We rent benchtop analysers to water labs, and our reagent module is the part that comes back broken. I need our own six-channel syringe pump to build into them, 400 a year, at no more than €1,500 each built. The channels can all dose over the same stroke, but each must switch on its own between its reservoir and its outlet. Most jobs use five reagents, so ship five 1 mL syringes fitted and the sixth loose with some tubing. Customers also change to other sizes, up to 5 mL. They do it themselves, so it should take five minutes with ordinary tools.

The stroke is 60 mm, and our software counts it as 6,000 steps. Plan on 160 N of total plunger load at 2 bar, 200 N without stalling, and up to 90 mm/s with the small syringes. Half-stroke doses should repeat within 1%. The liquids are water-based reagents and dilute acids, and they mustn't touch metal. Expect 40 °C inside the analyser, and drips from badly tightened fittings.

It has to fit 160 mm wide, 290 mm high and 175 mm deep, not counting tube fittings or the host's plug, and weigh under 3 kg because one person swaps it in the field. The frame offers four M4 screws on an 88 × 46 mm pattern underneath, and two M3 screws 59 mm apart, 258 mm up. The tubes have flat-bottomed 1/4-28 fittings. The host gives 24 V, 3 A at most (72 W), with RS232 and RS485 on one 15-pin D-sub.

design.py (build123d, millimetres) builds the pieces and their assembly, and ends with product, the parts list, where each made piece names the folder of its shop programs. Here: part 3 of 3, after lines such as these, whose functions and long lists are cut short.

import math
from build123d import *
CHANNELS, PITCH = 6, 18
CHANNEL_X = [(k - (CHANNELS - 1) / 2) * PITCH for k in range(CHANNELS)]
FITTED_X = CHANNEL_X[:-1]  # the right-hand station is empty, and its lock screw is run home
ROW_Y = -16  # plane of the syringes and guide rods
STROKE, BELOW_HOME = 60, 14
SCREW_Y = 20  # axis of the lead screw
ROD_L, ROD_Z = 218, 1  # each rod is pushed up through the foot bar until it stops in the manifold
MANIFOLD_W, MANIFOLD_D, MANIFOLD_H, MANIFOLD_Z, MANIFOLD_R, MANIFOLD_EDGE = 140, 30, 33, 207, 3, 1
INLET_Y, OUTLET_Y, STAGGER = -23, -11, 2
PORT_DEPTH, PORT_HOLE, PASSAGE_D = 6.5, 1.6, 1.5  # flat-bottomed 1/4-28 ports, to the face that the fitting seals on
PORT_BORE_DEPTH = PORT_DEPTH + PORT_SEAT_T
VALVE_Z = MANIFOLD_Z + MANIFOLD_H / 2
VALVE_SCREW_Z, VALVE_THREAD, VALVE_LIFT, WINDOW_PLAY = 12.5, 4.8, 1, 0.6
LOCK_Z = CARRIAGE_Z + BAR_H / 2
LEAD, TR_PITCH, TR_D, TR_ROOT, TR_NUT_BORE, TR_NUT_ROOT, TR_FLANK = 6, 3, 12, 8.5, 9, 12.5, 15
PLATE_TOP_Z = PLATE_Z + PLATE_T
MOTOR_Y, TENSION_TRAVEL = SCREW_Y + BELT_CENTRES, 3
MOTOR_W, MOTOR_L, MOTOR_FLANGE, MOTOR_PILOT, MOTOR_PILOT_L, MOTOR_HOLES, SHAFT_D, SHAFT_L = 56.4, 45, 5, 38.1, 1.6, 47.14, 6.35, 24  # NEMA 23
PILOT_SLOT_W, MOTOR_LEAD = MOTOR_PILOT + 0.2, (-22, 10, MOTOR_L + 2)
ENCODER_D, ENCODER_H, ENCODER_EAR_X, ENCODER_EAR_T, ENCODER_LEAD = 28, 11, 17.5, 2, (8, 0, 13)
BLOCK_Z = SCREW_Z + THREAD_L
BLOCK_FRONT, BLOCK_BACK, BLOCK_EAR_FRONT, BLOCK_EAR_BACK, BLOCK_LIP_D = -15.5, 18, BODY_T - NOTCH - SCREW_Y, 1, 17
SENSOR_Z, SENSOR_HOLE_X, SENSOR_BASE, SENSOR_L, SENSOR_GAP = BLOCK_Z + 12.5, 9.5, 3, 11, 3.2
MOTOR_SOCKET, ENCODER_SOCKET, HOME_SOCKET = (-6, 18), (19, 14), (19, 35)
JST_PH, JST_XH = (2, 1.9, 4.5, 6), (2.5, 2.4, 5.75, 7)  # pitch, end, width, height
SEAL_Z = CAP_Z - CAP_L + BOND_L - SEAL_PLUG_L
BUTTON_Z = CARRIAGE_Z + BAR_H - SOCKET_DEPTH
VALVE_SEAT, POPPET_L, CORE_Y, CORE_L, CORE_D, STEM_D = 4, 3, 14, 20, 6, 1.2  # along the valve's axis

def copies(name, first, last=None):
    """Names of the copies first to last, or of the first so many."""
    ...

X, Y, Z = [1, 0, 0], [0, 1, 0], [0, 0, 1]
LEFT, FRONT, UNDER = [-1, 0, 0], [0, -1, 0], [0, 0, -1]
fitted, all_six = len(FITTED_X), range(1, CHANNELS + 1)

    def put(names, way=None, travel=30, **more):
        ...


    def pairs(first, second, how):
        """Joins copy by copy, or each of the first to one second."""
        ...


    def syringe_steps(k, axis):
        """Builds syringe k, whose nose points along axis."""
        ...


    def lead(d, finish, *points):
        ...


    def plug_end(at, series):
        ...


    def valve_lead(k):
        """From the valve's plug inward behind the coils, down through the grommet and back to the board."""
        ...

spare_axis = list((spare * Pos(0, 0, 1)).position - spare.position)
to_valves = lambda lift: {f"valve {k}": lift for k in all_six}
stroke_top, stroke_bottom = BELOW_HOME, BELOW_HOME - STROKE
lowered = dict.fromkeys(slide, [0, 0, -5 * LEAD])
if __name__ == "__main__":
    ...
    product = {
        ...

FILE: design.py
        # The screws of pulleys, motor, nut, arm, flag and carriage are set with medium thread locker, which is no join here
        "joins": [
            *pairs(copies("Foot dowel", 2), "Foot plate-1", "press"),
            *pairs(copies("Fixing insert", 2) + copies("Manifold dowel", 2), "Face plate-1", "press"),
            *pairs(copies("Carriage dowel", 2), "Drive plate-1", "press"),
            *pairs(["Arm dowel-1", *copies("Guide pin", 2)], "Drive arm-1", "press"),
            *pairs(copies("Guide bush", 4), "Carriage-1", "press"),
            *pairs(copies("Port seat", 3 * CHANNELS), "Manifold-1", "press"),
            *pairs(["Floating bearing inner-1", *copies("Fixed bearing inner", 2)], "Lead screw-1", "press"),
            ["Encoder disc-1", "Motor rotor-1", "press"],
            *pairs(copies("Clinch nut", 4) + copies("Standoff", 6), "Rear panel-1", "press"),
            *pairs(["Host connector-1", "Motor socket-1", "Encoder socket-1", "Sensor socket-1", *copies("Valve lead socket", CHANNELS)], "Board-1", "solder"),
            # The plugs hold by their friction locks and are pulled by hand
            *([f"{name} plug-1", f"{name} socket-1", "press"] for name in ("Motor", "Encoder", "Sensor")),
            *(join for a, b, how in (("Valve lead plug", "Valve lead socket", "press"), ("Valve plug", "Valve", "press"), ("Tip seal", "Barrel cap", "stake"),
                                     ("Barrel", "Barrel cap", "glue"), ("Barrel sleeve", "Barrel cap", "press"), ("Barrel collar", "Barrel sleeve", "press"), ("Plunger button", "Plunger rod", "press"),
                                     ("Piston", "Plunger rod", "crimp"))
              for join in pairs(copies(a, CHANNELS), copies(b, CHANNELS), how)),
            [f"Piston-{CHANNELS}", f"Barrel-{CHANNELS}", "press"],  # the spare piston slides too; only its drag holds it
            *pairs(copies("Tube sleeve", 2), ["Tube coil-1", "Tube loop-1"], "press"),
        ],
        "joints": [
            {"name": "stroke", "type": "slide", "on": "frame", "moves": "carriage", "at": [0, ROW_Y, LOCK_Z], "axis": Z, "range": [stroke_bottom, stroke_top]},
            {"name": "lead screw", "type": "hinge", "on": "frame", "moves": "spindle", "at": [0, SCREW_Y, BLOCK_Z], "axis": Z},
            {"name": "motor", "type": "hinge", "on": "frame", "moves": "rotor", "at": [0, MOTOR_Y, PLATE_TOP_Z], "axis": Z},
            *({"name": f"valve {k}", "type": "slide", "on": "frame", "moves": f"armature {k}", "at": [x, CORE_Y, VALVE_Z], "axis": Y, "range": [0, VALVE_LIFT]}
              for k, x in zip(all_six, CHANNEL_X)),
        ],
        "couples": [
            {"follows": "lead screw", "drive": "stroke", "ratio": -360 / LEAD, "between": ["Lead screw-1", "Lead nut-1"], "starts": LEAD // TR_PITCH},
            {"follows": "motor", "drive": "lead screw", "between": ["Motor pulley-1", "Screw pulley-1"], "belt": "Belt-1"},
        ],

        # At 2 A peak the motor holds 0.83 N m and runs with 0.62. The screw is greased; even dry, at a friction of 0.2, with the nut spring
        # and a sixth for the bushes, 160 N take 0.45 N m (47 N in a belt that is good for 180) and 200 N take 0.52.
        # The controller sets the current to suit the syringes, lowers it for homing and at rest, and stops when the encoder lags.
        # The rated force holds up to 33 mm/s; at 90 mm/s about 60 N are left, which suits the small syringes
        "drives": [{"joint": "stroke", "by": ["Motor stator-1", "Motor rotor-1"], "rated": 200, "peak": 370, "speed": 90, "brake": False},
                   *({"joint": f"valve {k}", "by": [f"Valve-{k}", f"Valve armature-{k}"], "rated": 3, "peak": 4, "speed": 50, "brake": False} for k in all_six)],
        "tools": [{"on": "Carriage-1", "at": [0, ROW_Y, BUTTON_Z], "payload_kg": 16}],  # 160 N from six 5 mL syringes at 0.2 MPa and their seals
        # Supply: 24 V, 3 A from the host through the D-sub J1, fuse F1 and the series diode D1, clamped by D2. The host's stop button cuts this rail; the valves fall back.
        #   24 V rail: stepper driver U2 (up to 2 A peak, 1.45 A rms a phase, set by U1; it trips on a short) -> J2 -> motor lead, 4 x AWG 22.
        #   24 V, 0.5 A valve rail behind the 1 A fuse F2: J5 to J10 -> valve leads, 2 x AWG 26 -> switches Q1 to Q6 (83 mA a valve).
        #   5 V, 0.5 A from converter U5: encoder (J3, 4 x AWG 28) and home sensor (J4, 3 x AWG 28), both read by controller U1.
        #   3.3 V, 0.15 A from regulator U6: controller U1, RS232 U3 and RS485 U4. There is no brake and no fan.
        #   Ground is bonded to the rear panel at one standoff.
        "cables": [
            lead(3.5, "black rubber", ((MOTOR_LEAD[0], MOTOR_Y + MOTOR_LEAD[1], PLATE_TOP_Z + MOTOR_LEAD[2]), Z), plug_end(MOTOR_SOCKET, JST_XH)),
            lead(3, "grey rubber", ((ENCODER_LEAD[0], MOTOR_Y, PLATE_TOP_Z + MOTOR_L + ENCODER_LEAD[2]), Z), plug_end(ENCODER_SOCKET, JST_PH)),
            lead(2.5, "grey rubber", ((SENSOR_GAP / 2 + 2.2, SCREW_Y + BLOCK_BACK + SENSOR_L, SENSOR_Z), Y), plug_end(HOME_SOCKET, JST_PH)),
            *(valve_lead(k) for k in range(CHANNELS)),
        ],
        "order": [
            put("Foot plate-1"), put(copies("Body dowel", 2), Z), put(copies("Foot dowel", 2), FRONT),
            {"group": "body", "steps": [put("Face plate-1"), put(copies("Fixing insert", 2), FRONT), put(copies("Manifold dowel", 2), FRONT)]},
            put("@body", Z), put(copies("Body screw", 2), UNDER), put(copies("Post", 4), Z), put(copies("Post screw", 4), UNDER),
            {"group": "arm", "steps": [put("Drive arm-1"), put("Arm dowel-1", FRONT), put("Lead nut-1", UNDER), put(copies("Nut screw", 2), UNDER)]},
            {"group": "block", "steps": [
                put("Bearing block-1"), put(["Fixed bearing inner-1", "Fixed bearing outer-1"], Z), put(["Fixed bearing inner-2", "Fixed bearing outer-2"], Z),
                put("Preload shim-1", Z), put("Bearing retainer-1", Z), put(copies("Retainer screw", 4), Z),
                put("Home sensor-1", Y), put(copies("Sensor screw", 2), Y)]},
            {"group": "spindle", "steps": [
                put("Lead screw-1"), put("@arm", UNDER, 100, lead=LEAD, at=[0, SCREW_Y, 0]), put("Nut spring-1", Z, 75),
                put("Lead nut-2", Z, 70, lead=LEAD, at=[0, SCREW_Y, 0]), put(copies("Guide pin", 2), Z, 80), put("Home flag-1", Y), put(copies("Flag screw", 2), Y),
                put("Spacer-1", UNDER, 35), put(["Floating bearing inner-1", "Floating bearing outer-1"], UNDER),
                put("Spacer-2", Z, 35), put("@block", Z, 35), put("Spacer-3", Z), put("Lock nut-1", Z)]},  # the block is pressed on by its inner rings
            {"group": "drive", "steps": [put("Motor plate-1"), put("@spindle", Z, 35), put("Screw pulley-1", UNDER), put("Set screw-2", FRONT)]},
            put("@drive", Y, 70), put(copies("Plate screw", 4), Z, 145), put(copies("Block screw", 2), Y),
            # With the screw bolted at both ends, the belt is passed under its pulley and the motor is lowered into the loop.
            # The motor is drawn back with 70 N and its screws are tightened from below. A belt is changed the same way, with the covers off.
            {"group": "motor", "steps": [put(["Motor stator-1", "Motor rotor-1"]), put(["Encoder-1", "Encoder disc-1"], Z), put(copies("Encoder screw", 2), Z),
                                         put("Motor pulley-1", UNDER), put("Set screw-1", Y)]},
            put("Belt-1", in_place="wound"), put("@motor", path=[[0, 0, SHAFT_L + 3], [0, 80, 0]]),
            put(copies("Motor washer", 4), UNDER, 40), put(copies("Motor screw", 4), UNDER, 50),
            {"group": "drive plate", "steps": [put("Drive plate-1"), put(copies("Carriage dowel", 2), FRONT), put(copies("Stop buffer", 2), Y), put(copies("Buffer screw", 2), FRONT)]},
            put("@drive plate", FRONT), put(copies("Arm screw", 2), FRONT),
            put("Foot bar-1", FRONT), put(copies("Foot screw", 2), FRONT),
            # The valve block is built and leak-tested on the bench, and goes on and off the pump as a whole.
            {"group": "head", "steps": [put("Manifold-1"), put(copies("Port seat", 2 * CHANNELS), Z), put(copies("Port seat", 2 * CHANNELS + 1, 3 * CHANNELS), UNDER),
                                        put(copies("Valve O-ring", 3 * CHANNELS), Y), *(put([f"Valve-{k}", f"Valve armature-{k}"], Y) for k in all_six),
                                        put(copies("Valve screw", 2 * CHANNELS), Y, 60)]},
            put("@head", FRONT, 60), put(copies("Manifold washer", 4), FRONT), put(copies("Manifold screw", 4), FRONT, 45),
            {"group": "slide", "steps": [put("Carriage-1"), put(copies("Guide bush", 2), UNDER), put(copies("Guide bush", 3, 4), Z)]},
            put("@slide", FRONT), put("Carriage screw-1", FRONT), *(put(rod, UNDER, ROD_L + 5) for rod in copies("Guide rod", 2)), put(copies("Rod screw", 2), Y),
            # The carriage is wound down while the syringes are screwed in, and up again on to their buttons.
            *(step for k in range(1, fitted + 1) for step in syringe_steps(k, Z)),
            *(put(f"@syringe {k}", path=[[0, 0, -PORT_DEPTH - 2], [0, -30, 0]], aside=lowered) for k in range(1, fitted + 1)),
            put(copies("Lock screw", CHANNELS), FRONT),
            {"group": "board", "steps": [put("Board-1"), put("Host connector-1", Y),
                                         put(["Motor socket-1", "Encoder socket-1", "Sensor socket-1", *copies("Valve lead socket", CHANNELS)], FRONT)]},
            {"group": "rear", "steps": [put("Rear panel-1"), put(copies("Clinch nut", 2), X, 10), put(copies("Clinch nut", 3, 4), LEFT, 10), put(copies("Standoff", 6), Y),
                                        put("Grommet-1", Z), put("@board", FRONT, 120), put(copies("Board screw", 6), FRONT), put(copies("Jack screw", 2), Y)]},
            put("@rear", Y, 115), put(copies("Panel screw", 2), Y), put(copies("Valve plug", CHANNELS), Y),
            put(["Motor plug-1", "Encoder plug-1", "Sensor plug-1", *copies("Valve lead plug", CHANNELS)], FRONT, 12), put("Cable tie-1", in_place="tied"),
            # Before the sides are closed, the flag is set for home with a feeler gauge at the upper stop
            put(copies("Side cover", 2), Y, 120), put(copies("Cover screw", 4), LEFT), put(copies("Cover screw", 5, 8), X),
            *syringe_steps(CHANNELS, spare_axis), put(f"@syringe {CHANNELS}", Z),
            put(copies("Tube sleeve", 2), Z), put(["Tube coil-1", "Tube loop-1"], in_place="threaded"),
        ],
        "show": [{"move": {"stroke": stroke_top}, "seconds": 0.6}, {"move": to_valves(VALVE_LIFT), "seconds": 0.2},
                 {"move": {"stroke": stroke_bottom}, "seconds": 2}, {"move": to_valves(0), "seconds": 0.2},
                 {"move": {"stroke": stroke_bottom + STROKE / 2}, "seconds": 1.2}, {"move": {f"valve {k}": VALVE_LIFT for k in (4, 5, 6)}, "seconds": 0.2},
                 {"move": {"stroke": stroke_top}, "seconds": 1.2}, {"move": {**to_valves(0), "stroke": 0}, "seconds": 0.6}],
        # The carriage and its slot are open, as the module is built into an analyser whose case guards them.
        "beside": [*(f"{piece}-{CHANNELS}" for piece in ("Barrel cap", "Barrel", "Barrel sleeve", "Barrel collar", "Piston", "Plunger rod", "Plunger button")),
                   "Tube coil-1", "Tube loop-1", *copies("Tube sleeve", 2)],
        "spec": {
            "grams": 2200 + 150,
            "volts": 24, "watts": 72,
            "work": [{"drive": "stroke", "by": "motor", "out": "stroke", "travel": STROKE, "newtons": 160, "rated": 200}],
            "loads": [{"on": "Carriage-1", "newtons": 160, "way": UNDER, "at": [0, ROW_Y, BUTTON_Z]}, {"on": "Manifold-1", "newtons": 160, "way": Z, "at": [0, ROW_Y, MANIFOLD_Z]},
                      {"in": "Barrel-1", "bar": 2}],
            "mates": [["Manifold-1", "1/4-28"], ["Motor plate-1", "NEMA 23"]],
            "flows": [{"of": "water", "bar": 2, "in": [x + side * STAGGER, y, MANIFOLD_Z + MANIFOLD_H - PORT_BORE_DEPTH - 1], "out": [x, ROW_Y, SEAL_Z - 0.3],
                       "open": {f"valve {k}": lift}, "shut": {f"valve {k}": VALVE_LIFT - lift}, "bore": 0.8}
                      for k, x in enumerate(FITTED_X, 1) for side, y, lift in ((-1, INLET_Y, VALVE_LIFT), (1, OUTLET_Y, 0))],
        },
    }
